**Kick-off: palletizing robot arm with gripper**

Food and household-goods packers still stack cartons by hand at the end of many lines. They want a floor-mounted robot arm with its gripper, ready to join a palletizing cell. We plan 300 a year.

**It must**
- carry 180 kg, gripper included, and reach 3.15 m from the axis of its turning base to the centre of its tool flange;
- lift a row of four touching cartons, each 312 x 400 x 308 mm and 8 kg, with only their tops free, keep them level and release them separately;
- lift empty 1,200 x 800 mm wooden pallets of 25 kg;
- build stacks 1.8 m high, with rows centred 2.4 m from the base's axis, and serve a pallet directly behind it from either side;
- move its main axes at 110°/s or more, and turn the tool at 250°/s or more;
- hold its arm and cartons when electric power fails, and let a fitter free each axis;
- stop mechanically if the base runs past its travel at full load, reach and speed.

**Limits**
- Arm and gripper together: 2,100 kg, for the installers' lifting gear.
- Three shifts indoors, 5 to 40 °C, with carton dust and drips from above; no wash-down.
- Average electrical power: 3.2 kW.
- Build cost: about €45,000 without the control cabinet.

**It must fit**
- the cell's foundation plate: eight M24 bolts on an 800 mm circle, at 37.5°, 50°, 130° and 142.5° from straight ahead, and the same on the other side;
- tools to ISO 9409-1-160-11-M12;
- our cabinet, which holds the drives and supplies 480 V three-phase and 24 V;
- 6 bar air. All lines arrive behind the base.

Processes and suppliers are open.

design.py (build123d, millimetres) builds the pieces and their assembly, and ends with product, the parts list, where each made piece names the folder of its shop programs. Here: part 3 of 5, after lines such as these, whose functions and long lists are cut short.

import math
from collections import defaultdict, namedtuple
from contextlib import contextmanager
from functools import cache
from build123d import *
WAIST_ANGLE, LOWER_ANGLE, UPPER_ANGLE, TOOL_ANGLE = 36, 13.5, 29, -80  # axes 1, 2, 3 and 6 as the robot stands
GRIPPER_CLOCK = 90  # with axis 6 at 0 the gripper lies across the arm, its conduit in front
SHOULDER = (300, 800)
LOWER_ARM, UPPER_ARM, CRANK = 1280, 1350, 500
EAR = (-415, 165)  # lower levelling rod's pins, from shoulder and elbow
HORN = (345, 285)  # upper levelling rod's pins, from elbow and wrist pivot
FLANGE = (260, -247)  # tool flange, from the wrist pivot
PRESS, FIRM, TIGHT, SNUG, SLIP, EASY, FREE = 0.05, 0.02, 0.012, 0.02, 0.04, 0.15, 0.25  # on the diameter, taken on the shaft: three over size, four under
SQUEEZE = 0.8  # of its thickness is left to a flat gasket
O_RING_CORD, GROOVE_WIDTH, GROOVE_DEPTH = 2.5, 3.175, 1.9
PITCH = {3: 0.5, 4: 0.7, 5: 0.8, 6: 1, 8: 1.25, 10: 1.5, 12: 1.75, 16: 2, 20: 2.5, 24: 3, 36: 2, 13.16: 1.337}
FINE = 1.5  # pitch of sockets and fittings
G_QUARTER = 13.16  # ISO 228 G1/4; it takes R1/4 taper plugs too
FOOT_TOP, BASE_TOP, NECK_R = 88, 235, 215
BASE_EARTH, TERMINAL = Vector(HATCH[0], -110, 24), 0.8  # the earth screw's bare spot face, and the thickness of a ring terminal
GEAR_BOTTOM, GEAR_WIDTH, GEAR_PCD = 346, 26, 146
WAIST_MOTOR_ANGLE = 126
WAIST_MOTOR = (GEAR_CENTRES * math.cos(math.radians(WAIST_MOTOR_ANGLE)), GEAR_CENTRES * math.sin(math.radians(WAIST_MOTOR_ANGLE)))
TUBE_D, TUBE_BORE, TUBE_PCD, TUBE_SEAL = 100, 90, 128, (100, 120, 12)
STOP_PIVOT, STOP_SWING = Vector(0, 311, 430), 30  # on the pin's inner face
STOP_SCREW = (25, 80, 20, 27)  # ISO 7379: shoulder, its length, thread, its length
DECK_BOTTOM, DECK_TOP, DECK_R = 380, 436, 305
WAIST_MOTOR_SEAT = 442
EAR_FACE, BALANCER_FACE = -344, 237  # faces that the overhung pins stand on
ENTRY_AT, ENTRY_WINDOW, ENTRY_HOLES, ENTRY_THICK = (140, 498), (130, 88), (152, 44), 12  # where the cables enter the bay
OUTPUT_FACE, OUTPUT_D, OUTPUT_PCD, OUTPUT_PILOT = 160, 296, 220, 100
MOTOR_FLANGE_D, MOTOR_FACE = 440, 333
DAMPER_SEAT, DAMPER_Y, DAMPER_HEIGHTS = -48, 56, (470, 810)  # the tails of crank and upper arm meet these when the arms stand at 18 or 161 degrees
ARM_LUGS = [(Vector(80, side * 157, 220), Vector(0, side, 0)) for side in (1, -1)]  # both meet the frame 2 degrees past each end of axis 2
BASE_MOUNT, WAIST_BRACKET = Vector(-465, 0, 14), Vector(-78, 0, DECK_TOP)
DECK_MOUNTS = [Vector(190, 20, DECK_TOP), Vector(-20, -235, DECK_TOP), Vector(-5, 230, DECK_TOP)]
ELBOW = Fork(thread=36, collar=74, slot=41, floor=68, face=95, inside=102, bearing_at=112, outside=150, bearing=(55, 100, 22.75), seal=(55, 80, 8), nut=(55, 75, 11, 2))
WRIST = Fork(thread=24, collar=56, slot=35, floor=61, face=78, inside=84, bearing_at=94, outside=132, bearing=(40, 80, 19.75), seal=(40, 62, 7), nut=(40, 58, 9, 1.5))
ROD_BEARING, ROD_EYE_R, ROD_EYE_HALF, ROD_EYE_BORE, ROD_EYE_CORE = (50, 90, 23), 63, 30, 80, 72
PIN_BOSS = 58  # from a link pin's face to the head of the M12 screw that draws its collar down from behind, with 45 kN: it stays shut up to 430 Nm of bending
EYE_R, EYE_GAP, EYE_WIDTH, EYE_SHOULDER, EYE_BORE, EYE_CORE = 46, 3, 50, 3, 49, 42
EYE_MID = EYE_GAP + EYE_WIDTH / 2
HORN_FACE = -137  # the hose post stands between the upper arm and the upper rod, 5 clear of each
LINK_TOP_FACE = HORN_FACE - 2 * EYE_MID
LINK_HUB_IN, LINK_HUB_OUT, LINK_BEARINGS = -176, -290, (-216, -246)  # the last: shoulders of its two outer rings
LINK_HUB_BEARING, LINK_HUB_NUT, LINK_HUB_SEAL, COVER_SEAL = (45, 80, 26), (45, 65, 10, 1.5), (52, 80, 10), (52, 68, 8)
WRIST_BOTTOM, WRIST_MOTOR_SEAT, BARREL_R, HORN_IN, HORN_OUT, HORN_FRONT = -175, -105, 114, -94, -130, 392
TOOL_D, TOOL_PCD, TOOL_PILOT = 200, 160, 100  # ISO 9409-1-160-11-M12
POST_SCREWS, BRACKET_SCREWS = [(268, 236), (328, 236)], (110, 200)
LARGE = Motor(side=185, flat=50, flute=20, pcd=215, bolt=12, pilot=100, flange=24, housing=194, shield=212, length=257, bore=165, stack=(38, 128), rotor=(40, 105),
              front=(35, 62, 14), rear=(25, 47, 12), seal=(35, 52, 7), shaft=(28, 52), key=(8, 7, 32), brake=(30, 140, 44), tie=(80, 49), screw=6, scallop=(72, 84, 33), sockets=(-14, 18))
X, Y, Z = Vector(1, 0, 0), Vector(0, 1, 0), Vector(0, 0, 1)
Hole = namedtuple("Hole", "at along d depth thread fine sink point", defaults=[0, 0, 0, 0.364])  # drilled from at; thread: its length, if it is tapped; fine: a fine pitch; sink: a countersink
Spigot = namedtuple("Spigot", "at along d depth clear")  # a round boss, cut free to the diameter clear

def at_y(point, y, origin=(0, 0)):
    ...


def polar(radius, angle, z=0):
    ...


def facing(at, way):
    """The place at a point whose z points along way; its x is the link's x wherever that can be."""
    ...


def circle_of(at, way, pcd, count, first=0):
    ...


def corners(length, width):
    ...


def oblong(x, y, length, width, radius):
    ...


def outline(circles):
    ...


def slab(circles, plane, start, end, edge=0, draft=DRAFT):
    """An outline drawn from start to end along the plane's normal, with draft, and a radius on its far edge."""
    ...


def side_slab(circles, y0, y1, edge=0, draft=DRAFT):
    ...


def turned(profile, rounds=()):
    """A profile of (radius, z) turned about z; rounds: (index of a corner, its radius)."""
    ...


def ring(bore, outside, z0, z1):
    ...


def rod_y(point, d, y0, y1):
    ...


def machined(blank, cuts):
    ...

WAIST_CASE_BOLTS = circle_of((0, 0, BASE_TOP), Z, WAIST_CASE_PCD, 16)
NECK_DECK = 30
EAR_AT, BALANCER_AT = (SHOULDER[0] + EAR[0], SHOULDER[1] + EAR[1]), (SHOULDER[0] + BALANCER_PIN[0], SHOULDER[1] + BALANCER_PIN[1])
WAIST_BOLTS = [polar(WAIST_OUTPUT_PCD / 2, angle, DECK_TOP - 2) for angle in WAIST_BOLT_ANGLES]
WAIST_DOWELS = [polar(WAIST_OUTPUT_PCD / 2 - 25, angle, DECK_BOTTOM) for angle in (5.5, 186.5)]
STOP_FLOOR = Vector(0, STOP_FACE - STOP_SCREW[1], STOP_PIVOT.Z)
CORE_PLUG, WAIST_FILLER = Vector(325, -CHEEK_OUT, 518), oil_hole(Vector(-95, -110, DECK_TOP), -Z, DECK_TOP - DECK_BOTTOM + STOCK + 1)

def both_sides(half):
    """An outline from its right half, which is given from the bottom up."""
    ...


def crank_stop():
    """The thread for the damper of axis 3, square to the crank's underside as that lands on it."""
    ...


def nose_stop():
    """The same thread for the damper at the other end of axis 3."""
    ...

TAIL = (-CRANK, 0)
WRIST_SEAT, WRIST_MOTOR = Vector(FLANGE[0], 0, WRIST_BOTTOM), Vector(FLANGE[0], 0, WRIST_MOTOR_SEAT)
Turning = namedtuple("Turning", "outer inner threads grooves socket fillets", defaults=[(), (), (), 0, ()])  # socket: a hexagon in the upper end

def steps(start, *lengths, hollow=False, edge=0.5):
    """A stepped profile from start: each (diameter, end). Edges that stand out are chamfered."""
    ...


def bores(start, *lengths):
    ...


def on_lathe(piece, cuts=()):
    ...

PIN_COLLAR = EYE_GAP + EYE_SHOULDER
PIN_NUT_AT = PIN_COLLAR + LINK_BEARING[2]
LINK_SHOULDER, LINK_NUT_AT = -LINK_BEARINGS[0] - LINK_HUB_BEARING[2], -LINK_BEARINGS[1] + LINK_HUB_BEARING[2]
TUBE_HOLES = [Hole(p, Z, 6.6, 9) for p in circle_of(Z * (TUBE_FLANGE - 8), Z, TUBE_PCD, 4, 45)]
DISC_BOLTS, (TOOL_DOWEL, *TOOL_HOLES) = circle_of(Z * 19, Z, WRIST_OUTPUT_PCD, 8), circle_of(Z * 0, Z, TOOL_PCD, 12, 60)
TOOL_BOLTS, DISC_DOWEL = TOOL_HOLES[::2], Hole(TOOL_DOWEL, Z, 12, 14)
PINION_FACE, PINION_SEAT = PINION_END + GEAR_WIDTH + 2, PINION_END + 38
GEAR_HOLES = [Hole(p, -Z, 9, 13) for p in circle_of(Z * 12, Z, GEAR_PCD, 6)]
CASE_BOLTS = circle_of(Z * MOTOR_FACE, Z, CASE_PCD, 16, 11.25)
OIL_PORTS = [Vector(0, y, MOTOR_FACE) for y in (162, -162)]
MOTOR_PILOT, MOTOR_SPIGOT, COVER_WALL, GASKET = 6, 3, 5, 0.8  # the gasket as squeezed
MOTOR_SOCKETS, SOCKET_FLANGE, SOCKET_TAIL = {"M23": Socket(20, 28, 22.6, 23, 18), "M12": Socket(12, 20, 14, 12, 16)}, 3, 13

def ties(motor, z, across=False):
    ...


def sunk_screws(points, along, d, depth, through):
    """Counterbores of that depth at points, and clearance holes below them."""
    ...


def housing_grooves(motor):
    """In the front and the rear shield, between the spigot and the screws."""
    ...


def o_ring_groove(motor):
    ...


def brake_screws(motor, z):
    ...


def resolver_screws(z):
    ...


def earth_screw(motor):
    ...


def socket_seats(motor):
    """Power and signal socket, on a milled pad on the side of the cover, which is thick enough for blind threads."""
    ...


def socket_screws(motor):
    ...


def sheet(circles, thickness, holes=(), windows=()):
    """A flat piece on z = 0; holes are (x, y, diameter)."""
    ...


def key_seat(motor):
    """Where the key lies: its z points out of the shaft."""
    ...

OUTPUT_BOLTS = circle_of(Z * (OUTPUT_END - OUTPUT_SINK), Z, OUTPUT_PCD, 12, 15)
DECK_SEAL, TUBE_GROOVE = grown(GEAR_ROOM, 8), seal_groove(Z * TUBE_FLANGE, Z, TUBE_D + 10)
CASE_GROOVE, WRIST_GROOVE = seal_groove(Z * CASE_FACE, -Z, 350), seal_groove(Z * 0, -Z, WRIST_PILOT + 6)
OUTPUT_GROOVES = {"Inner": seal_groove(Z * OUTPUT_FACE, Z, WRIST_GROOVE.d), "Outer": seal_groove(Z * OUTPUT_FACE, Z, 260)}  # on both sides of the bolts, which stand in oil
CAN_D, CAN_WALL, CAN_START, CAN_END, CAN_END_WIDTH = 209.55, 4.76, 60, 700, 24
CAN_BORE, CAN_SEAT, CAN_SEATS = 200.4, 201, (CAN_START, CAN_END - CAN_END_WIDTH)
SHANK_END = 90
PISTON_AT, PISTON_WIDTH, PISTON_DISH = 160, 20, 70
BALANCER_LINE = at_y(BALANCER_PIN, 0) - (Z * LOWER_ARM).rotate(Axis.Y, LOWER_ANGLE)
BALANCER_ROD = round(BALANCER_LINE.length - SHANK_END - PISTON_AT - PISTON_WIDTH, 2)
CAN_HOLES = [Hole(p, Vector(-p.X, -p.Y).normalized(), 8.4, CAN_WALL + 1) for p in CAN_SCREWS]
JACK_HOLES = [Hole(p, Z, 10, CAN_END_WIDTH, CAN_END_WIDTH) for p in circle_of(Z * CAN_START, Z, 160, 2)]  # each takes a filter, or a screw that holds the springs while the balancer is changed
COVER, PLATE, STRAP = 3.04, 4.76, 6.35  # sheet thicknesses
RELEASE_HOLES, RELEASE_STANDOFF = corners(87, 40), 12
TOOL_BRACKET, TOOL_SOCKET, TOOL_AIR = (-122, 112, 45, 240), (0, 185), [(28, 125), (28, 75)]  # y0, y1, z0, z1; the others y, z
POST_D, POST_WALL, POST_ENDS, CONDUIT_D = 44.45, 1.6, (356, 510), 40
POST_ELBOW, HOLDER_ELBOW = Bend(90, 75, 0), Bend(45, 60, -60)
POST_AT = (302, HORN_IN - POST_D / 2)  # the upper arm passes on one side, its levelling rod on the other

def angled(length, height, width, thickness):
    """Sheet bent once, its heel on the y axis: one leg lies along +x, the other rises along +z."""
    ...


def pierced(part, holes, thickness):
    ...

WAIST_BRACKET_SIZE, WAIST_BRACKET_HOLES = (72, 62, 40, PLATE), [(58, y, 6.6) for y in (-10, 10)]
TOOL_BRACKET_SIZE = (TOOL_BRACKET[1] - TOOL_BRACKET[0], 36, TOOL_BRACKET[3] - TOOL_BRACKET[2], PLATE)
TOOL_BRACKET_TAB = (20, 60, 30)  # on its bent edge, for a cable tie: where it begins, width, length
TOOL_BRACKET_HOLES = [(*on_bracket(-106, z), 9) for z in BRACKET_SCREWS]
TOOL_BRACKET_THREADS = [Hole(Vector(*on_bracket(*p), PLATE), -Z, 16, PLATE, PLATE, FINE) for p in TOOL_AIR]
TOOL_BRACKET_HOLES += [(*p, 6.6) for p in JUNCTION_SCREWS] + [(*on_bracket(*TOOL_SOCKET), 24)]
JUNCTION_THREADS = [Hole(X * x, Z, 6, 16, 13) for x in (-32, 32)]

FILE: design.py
def make_tool_bracket():
    y, width, length = TOOL_BRACKET_TAB
    with BuildPart() as bracket:
        add(angled(*TOOL_BRACKET_SIZE))
        with Locations((0, y, TOOL_BRACKET_SIZE[1])):
            Box(PLATE, width, length, align=Align.MIN)
    return machined(pierced(bracket.part, TOOL_BRACKET_HOLES, PLATE), TOOL_BRACKET_THREADS)


def make_tool_connector():
    return machined(slab(oblong(0, 0, 88, 64, 8), Plane.XY, 0, 14, draft=0) + slab(oblong(0, 0, 78, 56, 8), Plane.XY, 14, 44, 5, 0) + ring(0, 20, -12, 0), JUNCTION_THREADS)


STRAP_HOLES = [Hole(Vector(p), Z, 9, STRAP + 1, sink=17.92) for p in POST_SCREWS]  # ISO 10642, flush for the upper arm to pass


def post_strap_blank():
    x = POST_AT[0]
    return sheet([*[(*p, 22) for p in POST_SCREWS], (x + 32, 335, 10), (x + 8, 480, 10), (x - 8, 480, 10), (x - 62, 330, -40)], STRAP)


def make_post_strap():
    return machined(post_strap_blank(), STRAP_HOLES)


def make_hose_post():
    return ring(POST_D - 2 * POST_WALL, POST_D, *POST_ENDS)


def elbow_mouth(size):
    """The middle of a conduit elbow's mouth; the elbow bends from z toward x."""
    return Pos(size.radius, 0, 0) * Rot(0, size.angle, 0) * Pos(-size.radius, 0, 8)


def conduit_elbow(size):
    with BuildPart() as elbow:
        with BuildSketch():
            Circle(CONDUIT_D / 2 + 1.5)
            Circle(CONDUIT_D / 2 - 3, mode=Mode.SUBTRACT)
        revolve(axis=Axis((size.radius, 0, 0), Y), revolution_arc=size.angle)
        add([ring(CONDUIT_D - 6, CONDUIT_D, -12, 0), elbow_mouth(size) * ring(CONDUIT_D, CONDUIT_D + 4, -9, 8)])
    return elbow.part


def gland_thread(thickness):
    """M40 x 1.5 to EN 60423, for a conduit elbow."""
    return Hole(Z * thickness, -Z, CONDUIT_D, thickness, thickness, FINE)


def post_collar_blank():
    return sheet([(-22, 0, 24), (62, 0, 24)], PLATE)


def make_post_collar():
    return machined(post_collar_blank(), [gland_thread(PLATE)])


# ---- Standard parts
HEADS = {3: 5.5, 4: 7, 6: 10, 8: 13, 10: 16, 12: 18, 16: 24, 20: 30}


def socket_screw(profile, across, depth):
    with BuildPart() as screw:
        add(turned(profile))
        with BuildSketch(Plane.XY.offset(profile[-1][1])):
            RegularPolygon(across / 2, 6, major_radius=False)
        extrude(amount=-depth, mode=Mode.SUBTRACT)
    return screw.part


def cap_screw(d, length):
    r = HEADS[d] / 2
    return socket_screw([(0, -length), (d / 2, -length), (d / 2, 0), (r, 0), (r, 0.9 * d), (r - 0.1 * d, d), (0, d)], 0.8 * d, 0.55 * d)


def button_screw(d, length):
    return socket_screw([(0, -length), (d / 2, -length), (d / 2, 0), (0.875 * d, 0), (0.8 * d, 0.22 * d), (0.4 * d, 0.55 * d), (0, 0.55 * d)], 0.62 * d, 0.35 * d)


def countersunk_screw(d, length):
    return socket_screw([(0, -length), (d / 2, -length), (d / 2, -0.62 * d), (1.12 * d, 0), (0, 0)], 0.62 * d, 0.4 * d)


def make_stop_screw():
    d, length, thread, tip = STOP_SCREW
    r = (d - SLIP) / 2
    return socket_screw([(0, -tip), (thread / 2, -tip), (thread / 2, 0), (r, 0), (r, length), (18, length), (18, length + 16), (0, length + 16)], 12, 9)


def hexagon(across, z0, z1):
    with BuildPart() as prism:
        with BuildSketch(Plane.XY.offset(z0)):
            RegularPolygon(across / 2, 6, major_radius=False)
        extrude(amount=z1 - z0)
    return prism.part


def nylon_nut(d, height):
    return hexagon(HEADS[d], 0, height) + ring(0, 1.3 * d, height, height + 0.3 * d) - ring(0, d, 0, 2 * height)


def outer_ring(bore, outside, width):
    """A sealed bearing's outer ring with its raceway."""
    wall = (outside - bore) / 2
    return ring(outside - 0.55 * wall, outside, 0, width) - ring(0, outside - 0.35 * wall, 0.2 * width, 0.8 * width)


def sealed_ring(bore, outside, width):
    """An outer ring with its two seals, which reach to the inner ring."""
    lip = bore + 0.35 * (outside - bore) + 0.1
    return outer_ring(bore, outside, width) + [ring(lip, outside - 2, z, z + 2) for z in (1, width - 3)]


def inner_ring(bore, outside, width):
    """An inner ring, with the rolling elements as one body."""
    wall = (outside - bore) / 2
    return ring(bore, bore + 0.7 * wall, 0, width) + ring(bore + 0.3 * wall, outside - 0.35 * wall - 0.06, 0.2 * width + 0.03, 0.8 * width - 0.03)


Taper = namedtuple("Taper", "bore outside width cone cup corner roller count angle lean apex reach")  # the last four: raceway and roller axis, their apex, and the roller's distance from it
ELBOW_TAPER = Taper(*ELBOW.bearing, 21, 18, 2, 10.6, 20, 14.931, 13.149, -154.252, 170.338)
WRIST_TAPER = Taper(*WRIST.bearing, 18, 16, 1.5, 9.4, 17, 13.856, 11.992, -131.026, 144.387)
LINK_TAPER = Taper(*LINK_HUB_BEARING, 26, 20.5, 1.5, 8.2, 21, 14.3, 12.65, -127, 142.7)


def taper_cup(b):
    race = lambda z: (0.04 + (z - b.apex) * math.tan(math.radians(b.angle)), z)
    return turned([race(0), (b.outside / 2, 0), (b.outside / 2, b.cup), race(b.cup)], [(1, 1.5)])


def taper_cone(b):
    taper, lean, length = math.radians(b.angle - b.lean), math.radians(b.lean), 0.68 * b.cone
    front, low, high = b.width - b.cone, b.width - 0.87 * b.cone, b.width - 0.19 * b.cone
    small, large = ((z - b.apex) * math.tan(lean - taper) + 0.05 for z in (low, high))
    cage, flare, wall = (b.bore + b.outside) / 4 + 0.2 * b.roller, 0.41 * b.cone * math.tan(lean), 0.12 * b.roller
    with BuildPart() as cone:
        with Locations((0, 0, (low + high) / 2)):
            Cone(cage - flare, cage + flare, 0.82 * b.cone)
            Cone(cage - flare - wall, cage + flare - wall, 0.82 * b.cone, mode=Mode.SUBTRACT)
        with PolarLocations(0, b.count), Locations(Pos(0, 0, b.apex) * Rot(0, b.lean, 0) * Pos(0, 0, b.reach)):
            Cone((b.reach - length / 2) * math.tan(taper), (b.reach + length / 2) * math.tan(taper), length)
        add(turned([(b.bore / 2, front), (small + wall, front), (small + wall, low), (small, low), (large, high), (large + 0.35 * b.roller, high), (large + 0.35 * b.roller, b.width),
                    (b.bore / 2, b.width)], [(7, b.corner)]))
    return cone.part


def lip_seal(bore, outside, width):
    """Its back lies on z = 0; the open side faces the oil or grease."""
    return ring(bore, outside, 0, width) - ring(bore + 4, outside - 4, 2, width)


def lock_nut(thread, outside, width, _):
    with BuildPart() as nut:
        add(turned([(thread / 2, 0), (outside / 2 - 3, 0), (outside / 2, 2), (outside / 2, width), (thread / 2, width)]))
        with PolarLocations(outside / 2, 4):
            Box(5, 6, 3 * width, mode=Mode.SUBTRACT)
    return nut.part


def o_ring(groove):
    return Part([Solid.make_torus(groove.d / 2, O_RING_CORD / 2)])


def laid_o_ring(circles):
    """An O-ring as it lies in a groove of that outline."""
    path = outline(circles)
    with BuildPart() as cord:
        with BuildSketch(Plane(path @ 0, z_dir=path % 0)):
            Circle(O_RING_CORD / 2)
        sweep(path=path)
    return cord.part


def damper(d, height):
    return turned([(0, -16), (5, -16), (5, 0), (d / 2, 0), (d / 2, height), (0, height)], [(4, 5)])


def make_floor_bolt():
    """Its end in the foundation is left off"""
    return ring(0, 24, -FOOT_TOP + 2, 0) + ring(0, 56, 0, 8) + hexagon(41, 8, 32)


def screw_plug(d, head, height):
    return socket_screw([(0, -12), (d / 2, -12), (d / 2, 0), (head / 2, 0), (head / 2, height), (0, height)], d / 2, height)


def make_oil_plug():
    return socket_screw([(0, -10), (G_QUARTER / 2, -10), (G_QUARTER / 2, 0), (0, 0)], 7, 5)


def make_oil_coupling():
    return on_lathe(Turning(steps(-12, (G_QUARTER, 0), (26, 14), (22, 44), (30, 78), edge=1)))


def make_bulkhead_fitting():
    return ring(7, 16, -18, 0) + (hexagon(22, 0, 6) + ring(0, 20, 6, 32) + rod_y((0, 21), 18, 0, 26) - ring(0, 7, -1, 24) - rod_y((0, 21), 6, 0, 27))


def make_tie_mount():
    with BuildPart() as mount:
        add(slab(oblong(0, 0, 30, 16, 3), Plane.XY, 0, 12, 1, 0))
        with Locations((0, 0, 8.5)):
            Box(40, 9, 3, mode=Mode.SUBTRACT)
    return machined(mount.part, sunk_screws([Z * 12], -Z, 6, 9, 12))


def standoff(height):
    return hexagon(5.5, 0, height) + ring(0, 3, -6, 0) - ring(0, 3, height - 5.2, height)


def make_spacer():
    return hexagon(5.5, 0, RELEASE_STANDOFF) - ring(0, 3, 0, RELEASE_STANDOFF)


# ---- Gripper, under the tool flange, with x along the row of cartons
ADAPTER = (250, 220, 18)
BEAM, BEAM_X, BEAM_HALF, END_BEAM_X = 40, 105, 277, 550
BEAM_TOP = -ADAPTER[2]
RAIL_TOP, RAIL_BOTTOM, RAIL_IN, RAIL_OUT, RAIL_WEB, RAIL_LENGTH = BEAM_TOP - BEAM, -132, 166, 200, 8, 1160
RAIL_BOLT_Y = 184
WASHER = (8.4, 23, 4)  # DIN 6340: under each head that stands over a T-slot, it bridges the slot's lips
ZONES = [side * x for x in (50, 150, 255, 385, 515) for side in (1, -1)]
ZONE_BAR, ZONE_Z, CUP_YS, CUP_HEIGHT, SUCTION_Y = (38, 26), -96, (-130, 0, 130), 36, 95
HOSE_PITCH, HOSE_FIRST = 19, -150  # the lanes in which the zone hoses cross the bars
COMB, COMB_SEAT, COMB_X, COMB_ZONES = (12, 112, 14), 11, 11, (255, -50)  # six-way tube holders on two of the bars
COMB_Y, COMB_SCREWS = HOSE_FIRST + 2.5 * HOSE_PITCH, (-2 * HOSE_PITCH, 2 * HOSE_PITCH)
CARTON, CARTON_TOP = (312, 400, 308), ZONE_Z - ZONE_BAR[1] / 2 - CUP_HEIGHT

SIDE_Y, SIDE_THICK, BLOCK_X, BLOCK_Z, BLOCK = 240, 9.53, 205, -96, (38.1, 50.8)
CLAW_PIVOT, CLAW_Y, CLAW_SHAFT_D, JOURNAL = (505, 20), 222, 25.4, 20
LEVER, LEVER_ANGLE, LEVER_THICK, CLAW_ANGLE = 85, 45, 12.7, 174.6
CYLINDER_PIVOT, CYLINDER_Y, CYLINDER_SIDE, CYLINDER_ENDS, STROKE, BALL_WIDTH = (BEAM_X, 15), -285, 54, (25, 255), 125, 16  # ISO 15552, 40 x 125
LEVER_PIN = tuple(Vector(CLAW_PIVOT) + polar(LEVER, LEVER_ANGLE))[:2]
CYLINDER_LINE = Vector(LEVER_PIN) - Vector(CYLINDER_PIVOT)
ISLAND_AT, ISLAND, VALVE_PITCH = Vector(330, -48, RAIL_TOP + PLATE), (80, 250, 130), 16
REGULATOR, REGULATOR_BLOCK = 40, 20  # the side of the filter regulator's body, and the thickness of the block that leads its air into the island's end
REGULATOR_AT = Vector(-75, -(ISLAND[1] + REGULATOR) / 2, 100)  # the middle of its ports, from the island's foot
CLAMP_AT, CLAMP_POST, CLAMP_TOP = Vector(-BEAM_X - 42, -190), Vector(-BEAM_X, -212), 68  # low enough for the conduit to pass under the wrist
BEAM_MOUNTS = [Vector(BEAM_X, y, BEAM_TOP) for y in (-155, -211)]
SENSOR_AT = Vector(END_BEAM_X + BEAM / 2, -146, BEAM_TOP - BEAM / 2)
ANGLE, ANGLE_WALL, ANGLE_LENGTH = 50.8, 6.35, 32


def section_bar(face, length):
    """A length of profile, centred on z = 0."""
    with BuildPart() as bar:
        extrude(face, amount=length / 2, both=True)
    return bar.part


def beam_section():
    """A 40 x 40 profile with four 8 mm T-slots."""
    with BuildSketch() as section:
        RectangleRounded(BEAM, BEAM, 3)
        Circle(3.4, mode=Mode.SUBTRACT)
        with PolarLocations(BEAM / 2 - 3, 4):
            Rectangle(7, 8, mode=Mode.SUBTRACT)
        with PolarLocations(BEAM / 2 - 7, 4):
            RectangleRounded(5, 15, 1.5, mode=Mode.SUBTRACT)
    return section.face()


def beam_holes(places):
    return [Hole(Vector(0, BEAM / 2, z), -Y, 8.4, BEAM + 1) for z in places]


ADAPTER_YS, CYLINDER_SCREWS = (45, 85), (17, 41)
ADAPTER_SCREWS = [p for y in ADAPTER_YS for p in corners(2 * BEAM_X, 2 * y)]
CROSS_BEAM_HOLES = beam_holes([side * y for y in (*ADAPTER_YS, RAIL_BOLT_Y, *[BEAM_HALF - x for x in CYLINDER_SCREWS]) for side in (1, -1)] + [-CLAMP_POST.Y])
CROSS_BEAM_DOWEL, BEAM_DOWELS = Hole(Y * BEAM / 2, -Y, 10, BEAM + 1), [Hole(Vector(x, 0, BEAM_TOP), Z, 10, 12) for x in (BEAM_X, -BEAM_X)]  # they pass the torque of axis 6
END_BEAM_HOLES = beam_holes([RAIL_BOLT_Y, -RAIL_BOLT_Y])
ADAPTER_OUTLINE, ADAPTER_PILOT, ADAPTER_DOWEL = oblong(0, 0, *ADAPTER[:2], 14), Spigot(Z * 6, -Z, TOOL_PILOT - EASY, 6, 340), Hole(TOOL_DOWEL, -Z, 12, 12)
ADAPTER_HOLES = [*[Hole(p, -Z, 13.5, ADAPTER[2] + 1) for p in TOOL_BOLTS], *[Hole(Vector(p), -Z, 8, ADAPTER[2], ADAPTER[2]) for p in ADAPTER_SCREWS]]


def make_adapter_plate():
    return machined(slab(ADAPTER_OUTLINE, Plane.XY, BEAM_TOP, ADAPTER_PILOT.depth, draft=0), [ADAPTER_PILOT, ADAPTER_DOWEL, *BEAM_DOWELS, *ADAPTER_HOLES])


def make_cross_beam():
    return machined(section_bar(beam_section(), 2 * BEAM_HALF), [*CROSS_BEAM_HOLES, CROSS_BEAM_DOWEL])


def make_end_beam():
    return machined(section_bar(beam_section(), 2 * RAIL_OUT), END_BEAM_HOLES)


def make_beam_cap():
    return slab(oblong(0, 0, BEAM, BEAM, 3), Plane.XY, 0, 3, 1, 0) + ring(0, 6.4, -9, 0) + [turned([(0, z - 2), (3.2, z - 2), (3.45, z), (0, z)]) for z in (-1, -4, -7)]


SLOT_NUT_THREAD = Hole(Z * -4.5, -Z, 6, 4.8, 4.8)


def make_slot_nut():
    return machined(slab(oblong(0, 0, 12.4, 22, 1), Plane.XY, -4.5, -9.3, draft=0), [SLOT_NUT_THREAD])


def rail_section():
    with BuildSketch() as section:
        web = RAIL_IN + RAIL_WEB
        Polygon((RAIL_IN, RAIL_BOTTOM), (RAIL_OUT, RAIL_BOTTOM), (RAIL_OUT, RAIL_BOTTOM + 6), (web, RAIL_BOTTOM + 6), (web, RAIL_TOP - 10), (RAIL_OUT, RAIL_TOP - 10),
                (RAIL_OUT, RAIL_TOP), (RAIL_IN, RAIL_TOP), align=None)
        fillet(section.vertices(), 1.5)
    return section.face()


BLOCK_SCREWS = [(side * BLOCK_X, BLOCK_Z + z) for side in (1, -1) for z in (-13, 13)]
VALVE_PLATE_XS = (ISLAND_AT.X - 22, ISLAND_AT.X + 22)
RAIL_HOLES = [*[Hole(Vector(RAIL_IN, ZONE_Z, x), X, 10.5, RAIL_WEB + 1) for x in ZONES], *[Hole(Vector(RAIL_IN, z, x), X, 8, RAIL_WEB, RAIL_WEB) for x, z in BLOCK_SCREWS],
              *[Hole(Vector(RAIL_BOLT_Y, RAIL_TOP, side * x), -Y, 8, 10, 10) for x in (BEAM_X, END_BEAM_X, *VALVE_PLATE_XS) for side in (1, -1)]]


def make_rail():
    return machined(section_bar(rail_section(), RAIL_LENGTH), RAIL_HOLES)


def zone_section():
    """Its bore is the zone's vacuum gallery, which the two end screws close with sealant."""
    with BuildSketch() as section:
        RectangleRounded(*ZONE_BAR, 2)
        Circle((10 - PITCH[10]) / 2, mode=Mode.SUBTRACT)
    return section.face()


ZONE_HOLES = [*[Hole(Vector(0, -ZONE_BAR[1] / 2, y), Y, G_QUARTER, 13, 10) for y in CUP_YS], Hole(Vector(0, ZONE_BAR[1] / 2, -SUCTION_Y), -Y, G_QUARTER, 13, 10),
              *[Hole(Z * (side * RAIL_IN), Z * -side, 10, 24, 19) for side in (1, -1)], *[Hole(Vector(COMB_X, ZONE_BAR[1] / 2, -COMB_Y - y), -Y, 4, 15, 12) for y in COMB_SCREWS]]


def make_zone_bar():
    return machined(section_bar(zone_section(), 2 * RAIL_IN), ZONE_HOLES)


def make_suction_cup():
    """As it sits on a carton, with its bellows drawn in."""
    outside = [(G_QUARTER / 2, 8), (G_QUARTER / 2, 0), (9.5, 0), (9.5, -12), (23, -18), (23, -20), (14, -26), (25, -CUP_HEIGHT)]
    return turned([(3, 8), *outside, (23, -CUP_HEIGHT), (11, -26), (20, -19), (3, -13)])


def make_suction_elbow():
    body = ring(0, G_QUARTER, -8, 0) + hexagon(17, 0, 7) + ring(0, 16, 7, 33) + rod_y((0, 24), 14, 0, 40)
    return body - ring(0, 7, -9, 28) - rod_y((0, 24), 6.5, 0, 41)


def make_tube_holder():
    with BuildPart() as holder:
        Box(*COMB, align=(Align.CENTER, Align.CENTER, Align.MIN))
        with BuildSketch(Plane.YZ):
            with Locations((0, COMB_SEAT)), GridLocations(HOSE_PITCH, 0, 6, 1):
                Circle(5)
        extrude(amount=COMB[0], both=True, mode=Mode.SUBTRACT)
    return machined(holder.part, [Hole(Vector(0, y, COMB[2]), -Z, 4.5, COMB[2] + 1) for y in COMB_SCREWS])


def make_valve_plate():
    holes = [(x - ISLAND_AT.X, side * RAIL_BOLT_Y, 9) for x in VALVE_PLATE_XS for side in (1, -1)] + [(hole.at.X, hole.at.Y + ISLAND_AT.Y, 6.6) for hole in ISLAND_THREADS]
    return sheet(oblong(0, 0, ISLAND[0], 2 * RAIL_OUT, 6), PLATE, holes)


ISLAND_THREADS = [Hole(Vector(p), Z, 6, 16, 13) for p in corners(56, 180)]
REGULATOR_THREADS = [Hole(Vector(-20, -ISLAND[1] / 2, z), Y, 6, 16, 13) for z in (25, 55)]
VALVE_YS = [VALVE_PITCH * (k - 4.5) for k in range(12)]
VALVE_PORTS = [(x, y) for y in VALVE_YS[:2] for x in (22, -22)] + [(-22 * (-1) ** k, y) for k, y in enumerate(VALVE_YS[2:])]  # two for each claw, one for each zone


def make_valve_island():
    """Two valves for the claws, and for each zone an ejector that draws while its valve is unpowered, with a non-return valve and a vacuum switch in its suction port."""
    with BuildPart() as island:
        add(slab(oblong(0, 0, *ISLAND[:2], 4), Plane.XY, 0, 70, draft=0))
        add([slab(oblong(0, y, ISLAND[0] - 6, VALVE_PITCH - 1.5, 2), Plane.XY, 70, ISLAND[2] - 10, draft=0) for y in VALVE_YS])
        add([Pos(x, y) * ring(0, 13, ISLAND[2] - 10, ISLAND[2]) for x, y in VALVE_PORTS])
        add([slab(oblong(-x, y, 24, 12, 1), Plane.XY, ISLAND[2] - 10, ISLAND[2] - 6, draft=0) for x, y in VALVE_PORTS[4:]])  # vacuum switches
        add([facing((-ISLAND[0] / 2 + 4, y, 96), -X) * ring(0, 12, 0, 18) for y in VALVE_YS[2:]])  # silencers
        add(slab(oblong(0, -103, ISLAND[0], 42, 4), Plane.XY, 70, ISLAND[2] - 16, 3, 0))  # bus node
    return machined(island.part, ISLAND_THREADS + REGULATOR_THREADS)


def make_filter_regulator():
    """As it stands by the island: drain, bowl, body, bonnet and knob."""
    block = [(15, -12, 3), (32, -18, -3), (38, -84, 3), (72, -84, 3), (72, 12, 3), (15, 12, 3)]
    with BuildPart() as regulator:
        add(turned([(0, -95), (5, -95), (5, -87), (18, -87), (18, 22), (14, 48), (16, 48), (16, 82), (0, 82)], [(3, 10), (7, 3)]))
        add(slab(oblong(0, 0, REGULATOR, REGULATOR, 4), Plane.XY, -22, 22, 2, 0))
        add(side_slab(block, REGULATOR / 2 - REGULATOR_BLOCK, REGULATOR / 2, draft=0))
    return machined(Pos(REGULATOR_AT) * regulator.part, [Hole(hole.at, -Y, 6.6, REGULATOR_BLOCK + 1) for hole in REGULATOR_THREADS])


def make_carton_sensor():
    """It hangs on the end beam's outer slot and looks down, to find the top of a stack."""
    return slab(oblong(0, -6, 36, 36, 2), Plane.XY, 0, 16, 1, 0) + rod_y((0, 8), 10, -27, -20) - ring(0, 6.6, -1, 17)


BLOCK_HOLES = [Hole(Vector(0, z, 0), Z, 9, SIDE_Y - RAIL_IN - RAIL_WEB + 1) for z in (-13, 13)]


def make_spacer_block():
    with BuildPart() as block:
        Box(*BLOCK, SIDE_Y - RAIL_IN - RAIL_WEB, align=(Align.CENTER, Align.CENTER, Align.MIN))
    return machined(block.part, BLOCK_HOLES)


BUSH_SEATS = [Hole(Vector(side * CLAW_PIVOT[0], CLAW_PIVOT[1], SIDE_THICK), -Z, JOURNAL + 3, SIDE_THICK + 1) for side in (1, -1)]


def side_plate_blank():
    tab = [(BLOCK_X + x, z, r) for x, z, r in ((24, -63, -4), (17, -45, 3), (-17, -45, 3), (-24, -63, -4))]
    half = [(364, -92, 30), (592, 62, 5), (556, 101, 5), (322, -27, -40), *tab]
    holes = [(*p, 9) for p in BLOCK_SCREWS] + [(side * x, z, 14) for x, z in ((462, -22), (556, 66)) for side in (1, -1)]
    return sheet(both_sides(half), SIDE_THICK, holes + [(x, -80, 10) for x in (-135, -45, 45, 135)])


def make_side_plate():
    return machined(side_plate_blank(), BUSH_SEATS)


def make_claw_bush():
    return ring(JOURNAL + 0.06, JOURNAL + 3 + PRESS, 0, SIDE_THICK + 0.5) + ring(JOURNAL + 0.06, 30, -1.5, 0)


LEVER_AT, SHAFT_FLAT = SIDE_Y + SIDE_THICK + 3, 7.5
CLAW_SHAFT = Turning(steps(-LEVER_AT, (JOURNAL, -SIDE_Y + 1.7), (CLAW_SHAFT_D, SIDE_Y - 1.7), (JOURNAL, LEVER_AT + LEVER_THICK - 0.5)))
CLAW_SHAFT_HOLE = Hole(Z * CLAW_SHAFT.outer[-1][1], -Z, 8, 22, 17)


def make_claw_shaft():
    with BuildPart() as shaft:
        add(on_lathe(CLAW_SHAFT, [CLAW_SHAFT_HOLE]))
        with Locations((0, 0, LEVER_AT)), PolarLocations(SHAFT_FLAT, 2):
            Box(10, 30, 20, align=(Align.MIN, Align.CENTER, Align.MIN), mode=Mode.SUBTRACT)
    return shaft.part


def make_claw():
    return sheet([(0, 0, 26), (236, -26, -10), (266, -66, 3), (258, 4, 12)], SIDE_THICK, [(0, 0, CLAW_SHAFT_D + 0.3)])


LEVER_THREAD = Hole(Vector(LEVER, 0, LEVER_THICK), -Z, 12, LEVER_THICK, LEVER_THICK)


def lever_blank():
    with BuildPart() as lever:
        add(sheet([(0, 0, 25), (LEVER, 0, 17)], LEVER_THICK))
        with BuildSketch():
            Circle((JOURNAL + FREE) / 2)
            with PolarLocations(SHAFT_FLAT + FREE / 2 + 5, 2):
                Rectangle(10, 30, mode=Mode.SUBTRACT)
        extrude(amount=LEVER_THICK, mode=Mode.SUBTRACT)
    return lever.part


def make_claw_lever():
    return machined(lever_blank(), [LEVER_THREAD])


SLEEVE_LENGTH = -CYLINDER_Y - BALL_WIDTH / 2 - LEVER_AT - LEVER_THICK
LEVER_SLEEVE = Turning(steps(0, (18, SLEEVE_LENGTH)), bores(0, (12.2, SLEEVE_LENGTH)))


def make_lever_sleeve():
    return on_lathe(LEVER_SLEEVE)


def make_lever_washer():
    return ring(8.5, 54, 0, COVER)


CYLINDER_BRACKET_HOLES = [Hole(Y * (CYLINDER_PIVOT[1] - BEAM_TOP), X, 12.2, ANGLE_WALL + 1), *[Hole(X * x, Y, 8.4, ANGLE_WALL + 1) for x in CYLINDER_SCREWS]]


def make_cylinder_bracket():
    with BuildSketch() as section:
        Polygon((0, 0), (ANGLE, 0), (ANGLE, ANGLE_WALL), (ANGLE_WALL, ANGLE_WALL), (ANGLE_WALL, ANGLE), (0, ANGLE), align=None)
    return machined(section_bar(section.face(), ANGLE_LENGTH), CYLINDER_BRACKET_HOLES)


def swivel_eye(z, reach):
    """The eye of a rod end at z, with its shank toward z + reach."""
    eye = rod_y((0, z), 32, -6, 6) + ring(0, 11, *sorted((z, z + reach))) + hexagon(19, *sorted((z + 0.75 * reach, z + reach)))
    return eye - Pos(0, 0, z) * Solid.make_sphere(11.15)


def make_swivel_ball():
    return ring(12, 30, -BALL_WIDTH / 2, BALL_WIDTH / 2) & Solid.make_sphere(11.1)


CYLINDER_PORTS = (CYLINDER_ENDS[0] + 16, CYLINDER_ENDS[1] - 16)


def make_claw_cylinder():
    """Along z from its rear eye; the ports face +x."""
    (start, end), side = CYLINDER_ENDS, CYLINDER_SIDE
    with BuildPart() as cylinder:
        add(slab(oblong(0, 0, side - 4, side - 4, 8), Plane.XY, start, end, draft=0))
        add([slab(oblong(0, 0, side, side, 5), Plane.XY, z, z + 33, draft=0) for z in (start, end - 33)])
        add([ring(0, 35, end, end + 20), swivel_eye(0, start)])
        add([facing((0, 0, z), X) * ring(0, 14, 0, side / 2 + 14) for z in CYLINDER_PORTS])
        add(ring(0, 40, start + 40, start + 65 + STROKE) + ring(0, 16.06, start + 40, end + 21), mode=Mode.SUBTRACT)
    return cylinder.part


def make_claw_cylinder_rod():
    piston, eye = CYLINDER_ENDS[0] + 40 + STROKE, CYLINDER_LINE.length
    return ring(0, 39.9, piston, piston + 25) + ring(0, 16, piston, eye - 20) + swivel_eye(eye, -50)


CLAMP_POST_SIDE, CLAMP_THICK = 25.4, 12.7
CLAMP_POST_HOLES = [Hole(Z * BEAM_TOP, Z, 8, 24, 18), Hole(Z * (CLAMP_TOP - CLAMP_THICK), -Z, 8, 24, 18)]
CLAMP_HOLE = Hole(CLAMP_POST - CLAMP_AT, Z, 8.4, CLAMP_THICK + 1)


def make_clamp_post():
    with BuildPart() as post:
        with BuildSketch(Plane.XY.offset(BEAM_TOP)):
            Rectangle(CLAMP_POST_SIDE, CLAMP_POST_SIDE)
        extrude(amount=CLAMP_TOP - CLAMP_THICK - BEAM_TOP)
    return machined(post.part, CLAMP_POST_HOLES)


def conduit_holder_blank():
    return sheet([(0, 0, 33), (CLAMP_HOLE.at.X, CLAMP_HOLE.at.Y, 16)], CLAMP_THICK)


def make_conduit_holder():
    return machined(conduit_holder_blank(), [CLAMP_HOLE, gland_thread(CLAMP_THICK)])


def make_carton():
    return slab(oblong(0, 0, *CARTON[:2], 4), Plane.XY, 0, -CARTON[2], 3, 0)


# ---- Assembly: where each copy goes, on which body, from where, and what joins it
# Every screw, stud and fitting is set with sealing thread-locker; the joins name it only for the pivots' shafts and nuts
SCREW_STANDARDS = {"Cap": "ISO4762", "Button": "ISO7380", "Countersunk": "ISO10642"}
PLACES, BODIES, SCREWS, JOINS, JOINTS, LOOPS, ORDER = defaultdict(list), defaultdict(list), {}, [], [], [], [[]]


class Site:
    """A place on a body; points and ways are given in its own frame."""

    def __init__(self, body, place):
        self.body, self.place = body, place

    def __mul__(self, place):
        return Site(self.body, self.place * place)

    def of(self, body):
        return Site(body, self.place)

    def up(self, z):
        return self * Pos(0, 0, z)

    def down(self, z):
        """The place at z, turned over."""
        return self * facing(Z * z, -Z)

    def point(self, at=(0, 0, 0)):
        return [round(c, 3) for c in (self.place * Pos(Vector(at))).position]

    def way(self, way):
        return [round(c, 6) for c in (self.place * Pos(Vector(way))).position - self.place.position]

    def add(self, piece):
        PLACES[piece].append(self.place)
        BODIES[self.body].append(f"{piece}-{len(PLACES[piece])}")
        return BODIES[self.body][-1]

    def step(self, names, way=Z, travel=60, **more):
        ORDER[-1].append({"put": list(names), "from": self.way(way), "travel": travel, **more})
        return names

    def lead(self, name, *moves):
        ORDER[-1].append({"put": [name], "path": [self.way(move) for move in moves]})

    def put(self, piece, way=Z, travel=60, **joins):
        """Places a copy in a step of its own; joins name the copy that it is pressed in, welded to, and so on."""
        name = self.step([self.add(piece)], way, travel)[0]
        JOINS.extend([name, other, kind] for kind, other in joins.items())
        return name

    def each(self, piece, points, way=Z, travel=60):
        return self.step([(self * facing(p, way)).add(piece) for p in points], way, travel)

    def screws(self, d, length, points, way=Z, head="Cap", travel=5):
        name = f"{head} screw M{d}x{length}"
        SCREWS[name] = f"{SCREW_STANDARDS[head]} M{d}x{length}"
        return self.each(name, points, way, length + travel)

    def slot_screws(self, length, points, way=Z, head="Cap"):
        """M8 screws through a slotted beam, each on a thick washer."""
        self.each("Slot washer", points, way, 20)
        self.screws(8, length, [Vector(p) + way * WASHER[2] for p in points], way, head)

    def seal(self, piece, groove, travel=60):
        (self * facing(groove.at, groove.along)).up(groove.depth / 2).put(piece, -Z, travel)

    def gasket(self, piece, gap, way=Z, travel=60):
        """Drawn at its free thickness, in the middle of the gap that squeezes it."""
        self.up((gap - gap / SQUEEZE) / 2).put(piece, way, travel)

    def bearing(self, name, housing, shaft, way=Z, travel=80, sliding=()):
        """A bearing's two rings, each on the body of the copy that it sits in or on, and pressed unless that copy is named as sliding."""
        rings = [self.of(body_of(seat)).add(f"{name} {which} ring") for which, seat in (("outer", housing), ("inner", shaft))]
        JOINS.extend([copy, seat, "press"] for copy, seat in zip(rings, (housing, shaft)) if seat not in sliding)
        return self.step(rings, way, travel)

    def joint(self, name, on, axis=Y, kind="hinge", **more):
        JOINTS.append({"name": name, "type": kind, "on": on.body, "moves": self.body, "at": self.point(), "axis": self.way(axis), **more})

    def loop(self, other, axis=Y):
        LOOPS.append({"between": [other.body, self.body], "at": self.point(), "axis": self.way(axis)})

    @contextmanager
    def group(self, name, way=Z, travel=60):
        """What is built aside, and then put in as one."""
        ORDER.append([])
        yield
        built = ORDER.pop()
        ORDER[-1].append({"group": name, "steps": built})
        self.step(["@" + name], way, travel)


def body_of(copy):
    return next(body for body, names in BODIES.items() if copy in names)


def copies(name, piece):
    return [place * piece for place in PLACES[name]]


def lifted(points, z):
    return [Vector(p.X, p.Y, z) for p in points]


AT_BASE = Site("base", Rot(0, 0, -90))
AT_FRAME = AT_BASE.of("frame") * Rot(0, 0, WAIST_ANGLE)
AT_SHOULDER = AT_FRAME * Pos(at_y(SHOULDER, 0))
AT_LOWER = AT_SHOULDER.of("lower arm") * Rot(0, LOWER_ANGLE, 0)
AT_CRANK = AT_SHOULDER.of("crank") * Rot(0, UPPER_ANGLE, 0)
AT_LINK = AT_LOWER.of("link").up(LOWER_ARM) * Rot(0, -LOWER_ANGLE, 0)
AT_UPPER = AT_LINK.of("upper arm") * Rot(0, UPPER_ANGLE, 0)
AT_WRIST = AT_UPPER.of("wrist") * Pos(UPPER_ARM, 0, 0) * Rot(0, -UPPER_ANGLE, 0)
AT_TOOL = AT_WRIST.of("gripper") * Pos(at_y(FLANGE, 0)) * Rot(0, 0, TOOL_ANGLE + GRIPPER_CLOCK)
AT_MOTOR = {1: AT_FRAME * Pos(*WAIST_MOTOR, WAIST_MOTOR_SEAT), 2: AT_SHOULDER * facing(Y * MOTOR_FACE, Y) * Rot(0, 0, 90),
            3: AT_SHOULDER * facing(Y * -MOTOR_FACE, -Y) * Rot(0, 0, 180), 6: AT_WRIST * Pos(WRIST_MOTOR)}
AT_CASE = {2: AT_SHOULDER * facing((0, 0, 0), Y), 3: AT_MOTOR[3].up(-MOTOR_FACE)}  # each with its drain at the bottom and its filler at the top
Servo = namedtuple("Servo", "stator rotor brake resolver earth gear power signal")
SERVOS = {}


def fit_motor(axis, motor, gear, bolt_length):
    at, size = AT_MOTOR[axis], "Large" if motor is LARGE else "Small"
    spin = at.of(f"rotor {axis}") * Rot(0, 0, WAIST_MOTOR_ANGLE if axis == 1 else 0)
    spin.joint(f"rotor {axis}", at, Z)
    with at.group(f"motor {axis}", Z, 120):
        with at.group(f"housing {axis}"):
            housing = at.put(f"{size} motor housing")
            stator_copy = at.put(f"{size} stator", Z, 180, glue=housing)
        with at.group(f"shaft {axis}", -Z, 240):
            shaft = spin.put(f"{size} motor shaft")
            rotor_copy = spin.put(f"{size} rotor", Z, 220, press=shaft)
            spin.put(f"{size} brake hub", Z, 110, press=shaft)
            at.up(motor.flange - motor.front[2]).bearing(f"{size} front bearing", front := at.add(f"{size} front shield"), shaft, -Z, 90)
            at.step([front], -Z, 90)
            at.down(2 - MOTOR_PILOT + motor.seal[2]).put(f"{size} shaft seal", press=front)  # its lip faces the gear oil
            at.seal(f"{size} housing O-ring", housing_grooves(motor)[0], 240)
        at.screws(motor.screw, 30, ties(motor, 7), -Z)
        with at.group(f"brake {axis}", Z, 110):
            rear = at.put(f"{size} rear shield")
            at.up(motor.housing).bearing(f"{size} rear bearing", rear, shaft, -Z)
            brake_copy = at.step([at.add(f"{size} brake"), spin.add(f"{size} brake disc")], -Z)[0]
            at.screws(motor.screw, 25, brake_screws(motor, motor.shield - 7))
            at.seal(f"{size} housing O-ring", housing_grooves(motor)[1])
        at.screws(motor.screw, 25, ties(motor, motor.shield - 7))
        spin.up(motor.shield).put("Resolver rotor", press=shaft)
        resolver = at.up(motor.shield).put("Resolver stator")
        at.screws(3, 8, resolver_screws(motor.shield + 3))
        earth = at.screws(4, 8, [earth_screw(motor) + Z * TERMINAL])[0]
        at.up(motor.shield).gasket(f"{size} cover gasket", GASKET)
        at.put(f"{size} motor cover")
        at.screws(motor.screw, 40, ties(motor, motor.shield + GASKET + 29, True))
        sockets = [at.each(f"{name} socket", [seat], Y, 20)[0] for name, seat in zip(MOTOR_SOCKETS, socket_seats(motor))]
        at.screws(3, 8, [p + Y * SOCKET_FLANGE for p in socket_screws(motor)], Y)
        (spin * key_seat(motor)).put(f"{size} key", Z, 120)
        SERVOS[axis] = Servo(stator_copy, rotor_copy, brake_copy, resolver, earth, spin.put(gear, -Z), *sockets)
        if gear == "Pinion":
            spin.down(PINION_SEAT).put("Pinion washer")
            spin.screws(8, 25, [Z * (PINION_SEAT - 3)], -Z)
        else:
            spin.screws(motor.screw + 2, 30, [Z * (-motor.shaft[1] - 16)], -Z)
        at.seal(f"{size} O-ring", o_ring_groove(motor), 110)
    at.screws(motor.bolt, bolt_length, circle_of(Z * motor.flange, Z, motor.pcd, 4, 45))


def fit_tie_mount(site, travel=40):
    site.put("Tie mount", Z, travel)
    site.screws(6, 12, [Z * 3], travel=travel)


def fit_stop_lug(site):
    site.put("Lug sleeve", press=site.put("Stop lug"))


def fit_link_pin(site, casting):
    pin = site.put("Link pin", press=casting)
    site.screws(12, 40, [Z * -PIN_BOSS], -Z, "Countersunk")
    return pin


AT_EAR, AT_BALANCER_PIN = AT_FRAME * facing(at_y(EAR_AT, EAR_FACE), -Y), AT_FRAME * facing(at_y(BALANCER_AT, BALANCER_FACE), Y)


def fit_waist():
    AT_FRAME.joint("axis 1", AT_BASE, Z, range=[-180 - WAIST_ANGLE, 180 - WAIST_ANGLE])
    wheel = AT_FRAME.of("centre gear") * Rot(0, 0, WAIST_MOTOR_ANGLE)
    wheel.joint("centre gear", AT_FRAME, Z)
    AT_BASE.put("Base")
    AT_BASE.step([AT_BASE.add("Waist reducer case"), AT_FRAME.add("Waist reducer output"), wheel.add("Waist reducer input")])
    AT_BASE.screws(16, 55, lifted(WAIST_CASE_BOLTS, BASE_TOP - NECK_DECK), -Z)
    wheel.up(GEAR_BOTTOM).put("Centre gear")
    wheel.up(GEAR_BOTTOM).screws(8, 25, [hole.at for hole in GEAR_HOLES])
    JOINS.extend([dowel, "Waist reducer output-1", "press"] for dowel in AT_FRAME.each("Frame dowel", lifted(WAIST_DOWELS, DECK_BOTTOM - 16)))
    AT_FRAME.up(DECK_BOTTOM - TUBE_GROOVE.depth / 2).put("Deck seal")
    with AT_FRAME.group("frame"):
        frame = AT_FRAME.put("Frame")
        AT_FRAME.down(DECK_BOTTOM + TUBE_SEAL[2]).put("Tube seal", press=frame)  # its lip faces the gear oil
        for site in (AT_EAR, AT_BALANCER_PIN):
            fit_link_pin(site, frame)
        AT_ENTRY.lead(AT_ENTRY.add("Cable entry"), Z * 30, X * -560)
        AT_ENTRY.up(ENTRY_THICK).screws(6, 20, corners(*ENTRY_HOLES))
    pivot = AT_FRAME * facing(STOP_PIVOT, Y)
    pivot.of("stop pin").put("Stop pin", -Y, 200)
    pivot.of("stop pin").joint("stop pin", AT_FRAME, Z, range=[-STOP_SWING, STOP_SWING])
    AT_FRAME.each("Stop screw", [STOP_FLOOR], Y, 120)
    AT_FRAME.each("Crank damper", [crank_stop().at], -crank_stop().along, 25)
    AT_BASE.seal("Large O-ring", TUBE_GROOVE)
    AT_BASE.put("Cable tube", -Z, 460)
    AT_BASE.screws(6, 20, [hole.at for hole in TUBE_HOLES], -Z)
    AT_FRAME.screws(20, 80, WAIST_BOLTS)
    AT_FRAME.each("Crank damper", [nose_stop().at], -nose_stop().along, 25)
    fit_motor(1, LARGE, "Pinion", 40)
    AT_FRAME.each("Oil plug", [WAIST_FILLER.at])
    bracket = AT_FRAME * Pos(WAIST_BRACKET + X * WAIST_BRACKET_HOLES[0][0]) * Rot(0, 0, 180)
    bracket.put("Waist bracket")
    bracket.screws(6, 12, [(x, y, PLATE) for x, y, _ in WAIST_BRACKET_HOLES])
    fit_tie_mount(AT_BASE * Pos(BASE_MOUNT) * Rot(0, 0, 90), 240)
    for p, turn in zip(DECK_MOUNTS, (90, 0, 0)):
        fit_tie_mount(AT_FRAME * Pos(p) * Rot(0, 0, turn))


def fit_shoulder():
    # The controller also keeps the arms 20 to 160 degrees apart and the gripper clear of the robot; each range is given whole
    AT_LOWER.joint("axis 2", AT_FRAME, range=[-42 - LOWER_ANGLE, 85 - LOWER_ANGLE], after={"axis 3": 22 - UPPER_ANGLE})
    AT_CRANK.joint("axis 3", AT_FRAME, range=[-20 - UPPER_ANGLE, 120 - UPPER_ANGLE], after={"axis 2": 50 - LOWER_ANGLE})
    with AT_SHOULDER.group("lower arm", Z, 600):
        arm, crank = AT_LOWER.put("Lower arm"), AT_CRANK.add("Crank")
        AT_LOWER.lead(crank, Y * 54, Z * -420)
        (AT_LOWER * facing(Y * -OUTPUT_FACE, Y)).bearing("Hub bearing", arm, crank, -Z, sliding=(arm, crank))
        AT_LOWER.each("Rear damper", [(DAMPER_SEAT, DAMPER_Y, z) for z in DAMPER_HEIGHTS], -X, 25)
        for at, out in ARM_LUGS:
            fit_stop_lug(AT_LOWER * facing(at, out))
        fit_drive_rod()
    for axis, arm in ((2, AT_LOWER), (3, AT_CRANK)):
        case, output = AT_CASE[axis], arm * facing((0, 0, 0), Y if axis == 2 else -Y)
        with case.group(f"reducer {axis}", Z, 200):
            case.step([case.add("Shoulder reducer case"), output.add("Shoulder reducer output")])
            for which, groove in OUTPUT_GROOVES.items():
                output.seal(f"{which} reducer O-ring", groove)
            case.seal("Case O-ring", CASE_GROOVE)
        output.screws(16, 140, OUTPUT_BOLTS)
        case.put("Motor flange")
        case.screws(12, 70, CASE_BOLTS)
        case.each("Oil coupling", OIL_PORTS[:1])
        case.each("Oil plug", OIL_PORTS[1:])
        fit_motor(axis, LARGE, "Shoulder reducer input", 40)
    AT_FRAME.each("Core plug", [CORE_PLUG], -Y)


def fit_eye_bearing(site, eye, pin):
    """It is pressed into the eye on the bench, and slides onto its pin; site is on the face that the pin stands on."""
    site.up(PIN_COLLAR).bearing("Link bearing", eye, pin, sliding=[pin])


def close_eye(site, eye, pin):
    site.up(PIN_NUT_AT).put("Link nut", glue=pin)
    site.of(body_of(eye)).up(EYE_GAP + EYE_WIDTH).put("Eye cap", press=eye)


def fit_pivot(name, fork, inner, outer, shafts):
    """Shafts, seals, taper bearings, nuts and covers on both sides of a fork."""
    for side, piece in zip((1, -1), shafts):
        site = inner * facing((0, 0, 0), Y * side)
        lug = site.of(body_of(outer))
        shaft = site.put(piece, Z, 120, glue="Upper arm-1")
        lug.up(fork.inside + 1).put(f"{name} seal", Z, 200, press=outer)
        site.up(fork.bearing_at).bearing(f"{name} bearing", outer, shaft, Z, 200)
        site.up(fork.bearing_at + fork.bearing[2]).put(f"{name} nut", Z, 170, glue=shaft)
        if fork is WRIST:
            lug.up(fork.outside).put("Bearing cap", press=outer)
        else:
            with lug.group(f"cover of {piece.lower()}", Z, 170):
                cover = lug.up(fork.outside).put("Elbow cover", press=outer)
                lug.down(fork.outside + 1 + COVER_SEAL[2]).put("Cover seal", press=cover)


def fit_upper_arm():
    AT_UPPER.joint("elbow", AT_LOWER)
    with AT_LOWER.group("upper arm", Z, 300):
        (AT_UPPER * facing(at_y(TAIL, 0), -Y)).put("Fork bush", -Z, press=AT_UPPER.put("Upper arm"))
    AT_UPPER.step(["Rod pin-2"], -Y, 170)
    fit_pivot("Elbow", ELBOW, AT_UPPER, "Lower arm-1", ("Left elbow shaft", "Right elbow shaft"))


def fit_drive_rod():
    rod = AT_CRANK.of("drive rod") * Pos(at_y(TAIL, 0)) * Rot(0, LOWER_ANGLE - 90 - UPPER_ANGLE, 0)
    ends = [arm * facing(at_y(TAIL, 0), -Y) for arm in (AT_CRANK, AT_UPPER)]
    pins = [end.add("Rod pin") for end in ends]
    rod.joint("drive rod", AT_CRANK)
    ends[1].loop(rod, Z)
    ends[0].put("Fork bush", -Z, press="Crank-1")
    with AT_CRANK.group("drive rod", -X, 200):
        eye = rod.put("Drive rod")
        for end, pin in zip(ends, pins):
            end.up(-ROD_BEARING[2] / 2).bearing("Rod bearing", eye, pin, sliding=[pin])
            end.of(rod.body).put("Rod ring", press=eye)
            end.put("Thrust washer")
            end.down(0).put("Thrust washer")
    AT_CRANK.step(pins[:1], -Y, 170)


def fit_levelling():
    AT_LINK.joint("link", AT_LOWER)
    AT_WRIST.joint("wrist pivot", AT_UPPER)
    hub, shaft = AT_UPPER * facing((0, 0, 0), -Y), "Right elbow shaft-1"
    ear, top, horn = AT_LINK * facing(at_y(EAR, EAR_FACE), -Y), AT_LINK * facing(at_y(HORN, LINK_TOP_FACE), Y), AT_WRIST * facing(at_y(HORN, HORN_FACE), -Y)
    with hub.group("link", Z, 160):
        link = AT_LINK.put("Link")
        ear_pin, top_pin = [fit_link_pin(site, link) for site in (ear, top)]
        for seat in (hub.down(-LINK_BEARINGS[0]), hub.up(-LINK_BEARINGS[1])):  # the cones slide on wet with retaining compound, which cures once the nut has set their preload
            JOINS.append([seat.bearing("Link hub bearing", link, shaft, sliding=[shaft])[1], shaft, "glue"])
        hub.of("link").up(1 - LINK_HUB_IN).put("Link hub seal", -Z, press=link)
    hub.up(LINK_NUT_AT).put("Link hub nut", glue=shaft)
    hub.of("link").up(-LINK_HUB_OUT).put("Bearing cap", press=link)
    lower = AT_SHOULDER.of("lower rod") * Pos(at_y(EAR, EAR_FACE - EYE_MID)) * Rot(0, LOWER_ANGLE - 90, 0)
    with lower.group("lower rod", -Y):
        rod = lower.put("Lower rod")
        fit_eye_bearing(AT_EAR, rod, "Link pin-1")
        fit_eye_bearing(ear, rod, ear_pin)
    close_eye(AT_EAR, rod, "Link pin-1")
    close_eye(ear, rod, ear_pin)
    lower.joint("lower rod", AT_FRAME)
    ear.loop(lower, Z)
    upper, horn_pin = AT_LINK.of("upper rod") * Pos(at_y(HORN, HORN_FACE - EYE_MID)) * Rot(0, UPPER_ANGLE, 0), horn.add("Horn pin")
    with upper.group("upper rod", Y):
        rod = upper.put("Upper rod")
        fit_eye_bearing(top, rod, top_pin)
        fit_eye_bearing(horn, rod, horn_pin)
    close_eye(top, rod, top_pin)
    horn.put("Horn spacer", -Z, 20)
    fit_pivot("Pivot", WRIST, AT_UPPER * Pos(UPPER_ARM, 0, 0), AT_WRIST.put("Wrist housing", X, 300), ["Wrist shaft"] * 2)
    horn.step([horn_pin], -Z, 100)
    close_eye(horn, rod, horn_pin)
    upper.joint("upper rod", AT_LINK)
    horn.loop(upper, Z)

AT_CAN = AT_LINK.of("balancer") * Pos(0, BALANCER_FACE + EYE_MID, 0) * Rot(0, math.degrees(math.atan2(BALANCER_LINE.X, BALANCER_LINE.Z)), 0)
AT_PISTON = AT_CAN.of("balancer rod").up(PISTON_AT + PISTON_WIDTH)
AT_SPRINGS = AT_PISTON.up(-PISTON_DISH)


def fit_balancer():
    AT_CAN.joint("balancer", AT_UPPER)
    AT_PISTON.joint("balancer stroke", AT_CAN, Z, "slide")
    AT_BALANCER_PIN.loop(AT_PISTON, Z)
    with AT_CAN.group("balancer", Y, 200):
        AT_CAN.put("Balancer can")
        with AT_CAN.group("balancer foot"):
            end = AT_CAN.put("Balancer foot")
            AT_CAN.up(CAN_END - 39).put("Guide bush", press=end)
            AT_CAN.up(CAN_SEATS[1]).put("Spring guide", -Z, press=end)
        for spring in ("Outer spring", "Inner spring"):
            AT_SPRINGS.of(AT_CAN.body).put(spring, -Z, 640)
        with AT_CAN.group("piston", -Z, 830):
            AT_PISTON.put("Balancer rod")
            AT_PISTON.up(-PISTON_WIDTH).put("Piston", -Z)
            AT_PISTON.screws(20, 45, [Z * -PISTON_WIDTH], -Z)
            AT_PISTON.step([AT_PISTON.up(-PISTON_WIDTH).add("Guide band")], in_place="wound")
        with AT_CAN.group("balancer head", -Z):
            AT_CAN.put("Balancer head")
            AT_CAN.each("Breather", [hole.at for hole in JACK_HOLES], -Z)
            upper_eye = (AT_CAN * Rot(0, -90, 0)).put("Balancer eye", -X)
            AT_CAN.screws(20, 45, [Z * (SHANK_END + 16)])
        for hole in CAN_HOLES:
            AT_CAN.screws(8, 16, [hole.at], -hole.along, "Button")
        AT_PISTON.up(BALANCER_ROD + 30).put("Stud")
        lower_eye = (AT_PISTON.up(BALANCER_ROD + SHANK_END) * Rot(0, 90, 0)).put("Balancer eye", -X)
        eyes = [(AT_UPPER * facing(Y * BALANCER_FACE, Y), upper_eye, "Left elbow shaft-1"), (AT_BALANCER_PIN, lower_eye, "Link pin-2")]
        for eye in eyes:
            fit_eye_bearing(*eye)
    for eye in eyes:
        close_eye(*eye)


AT_BRACKET = AT_WRIST * Plane((HORN_FRONT + PLATE, TOOL_BRACKET[1], sum(TOOL_BRACKET[2:]) / 2), x_dir=-Y, z_dir=-X).location
AT_POST_ELBOW = AT_WRIST * Pos(*POST_AT, POST_ENDS[1] + PLATE) * Rot(0, 0, POST_ELBOW.bearing)
AT_HOLDER_ELBOW = AT_TOOL * Pos(CLAMP_AT + Z * CLAMP_TOP) * Rot(0, 0, HOLDER_ELBOW.bearing)
AT_OUTLETS = [AT_WRIST * facing((HORN_FRONT + PLATE, *p), X) * Rot(0, 0, 135) for p in TOOL_AIR]
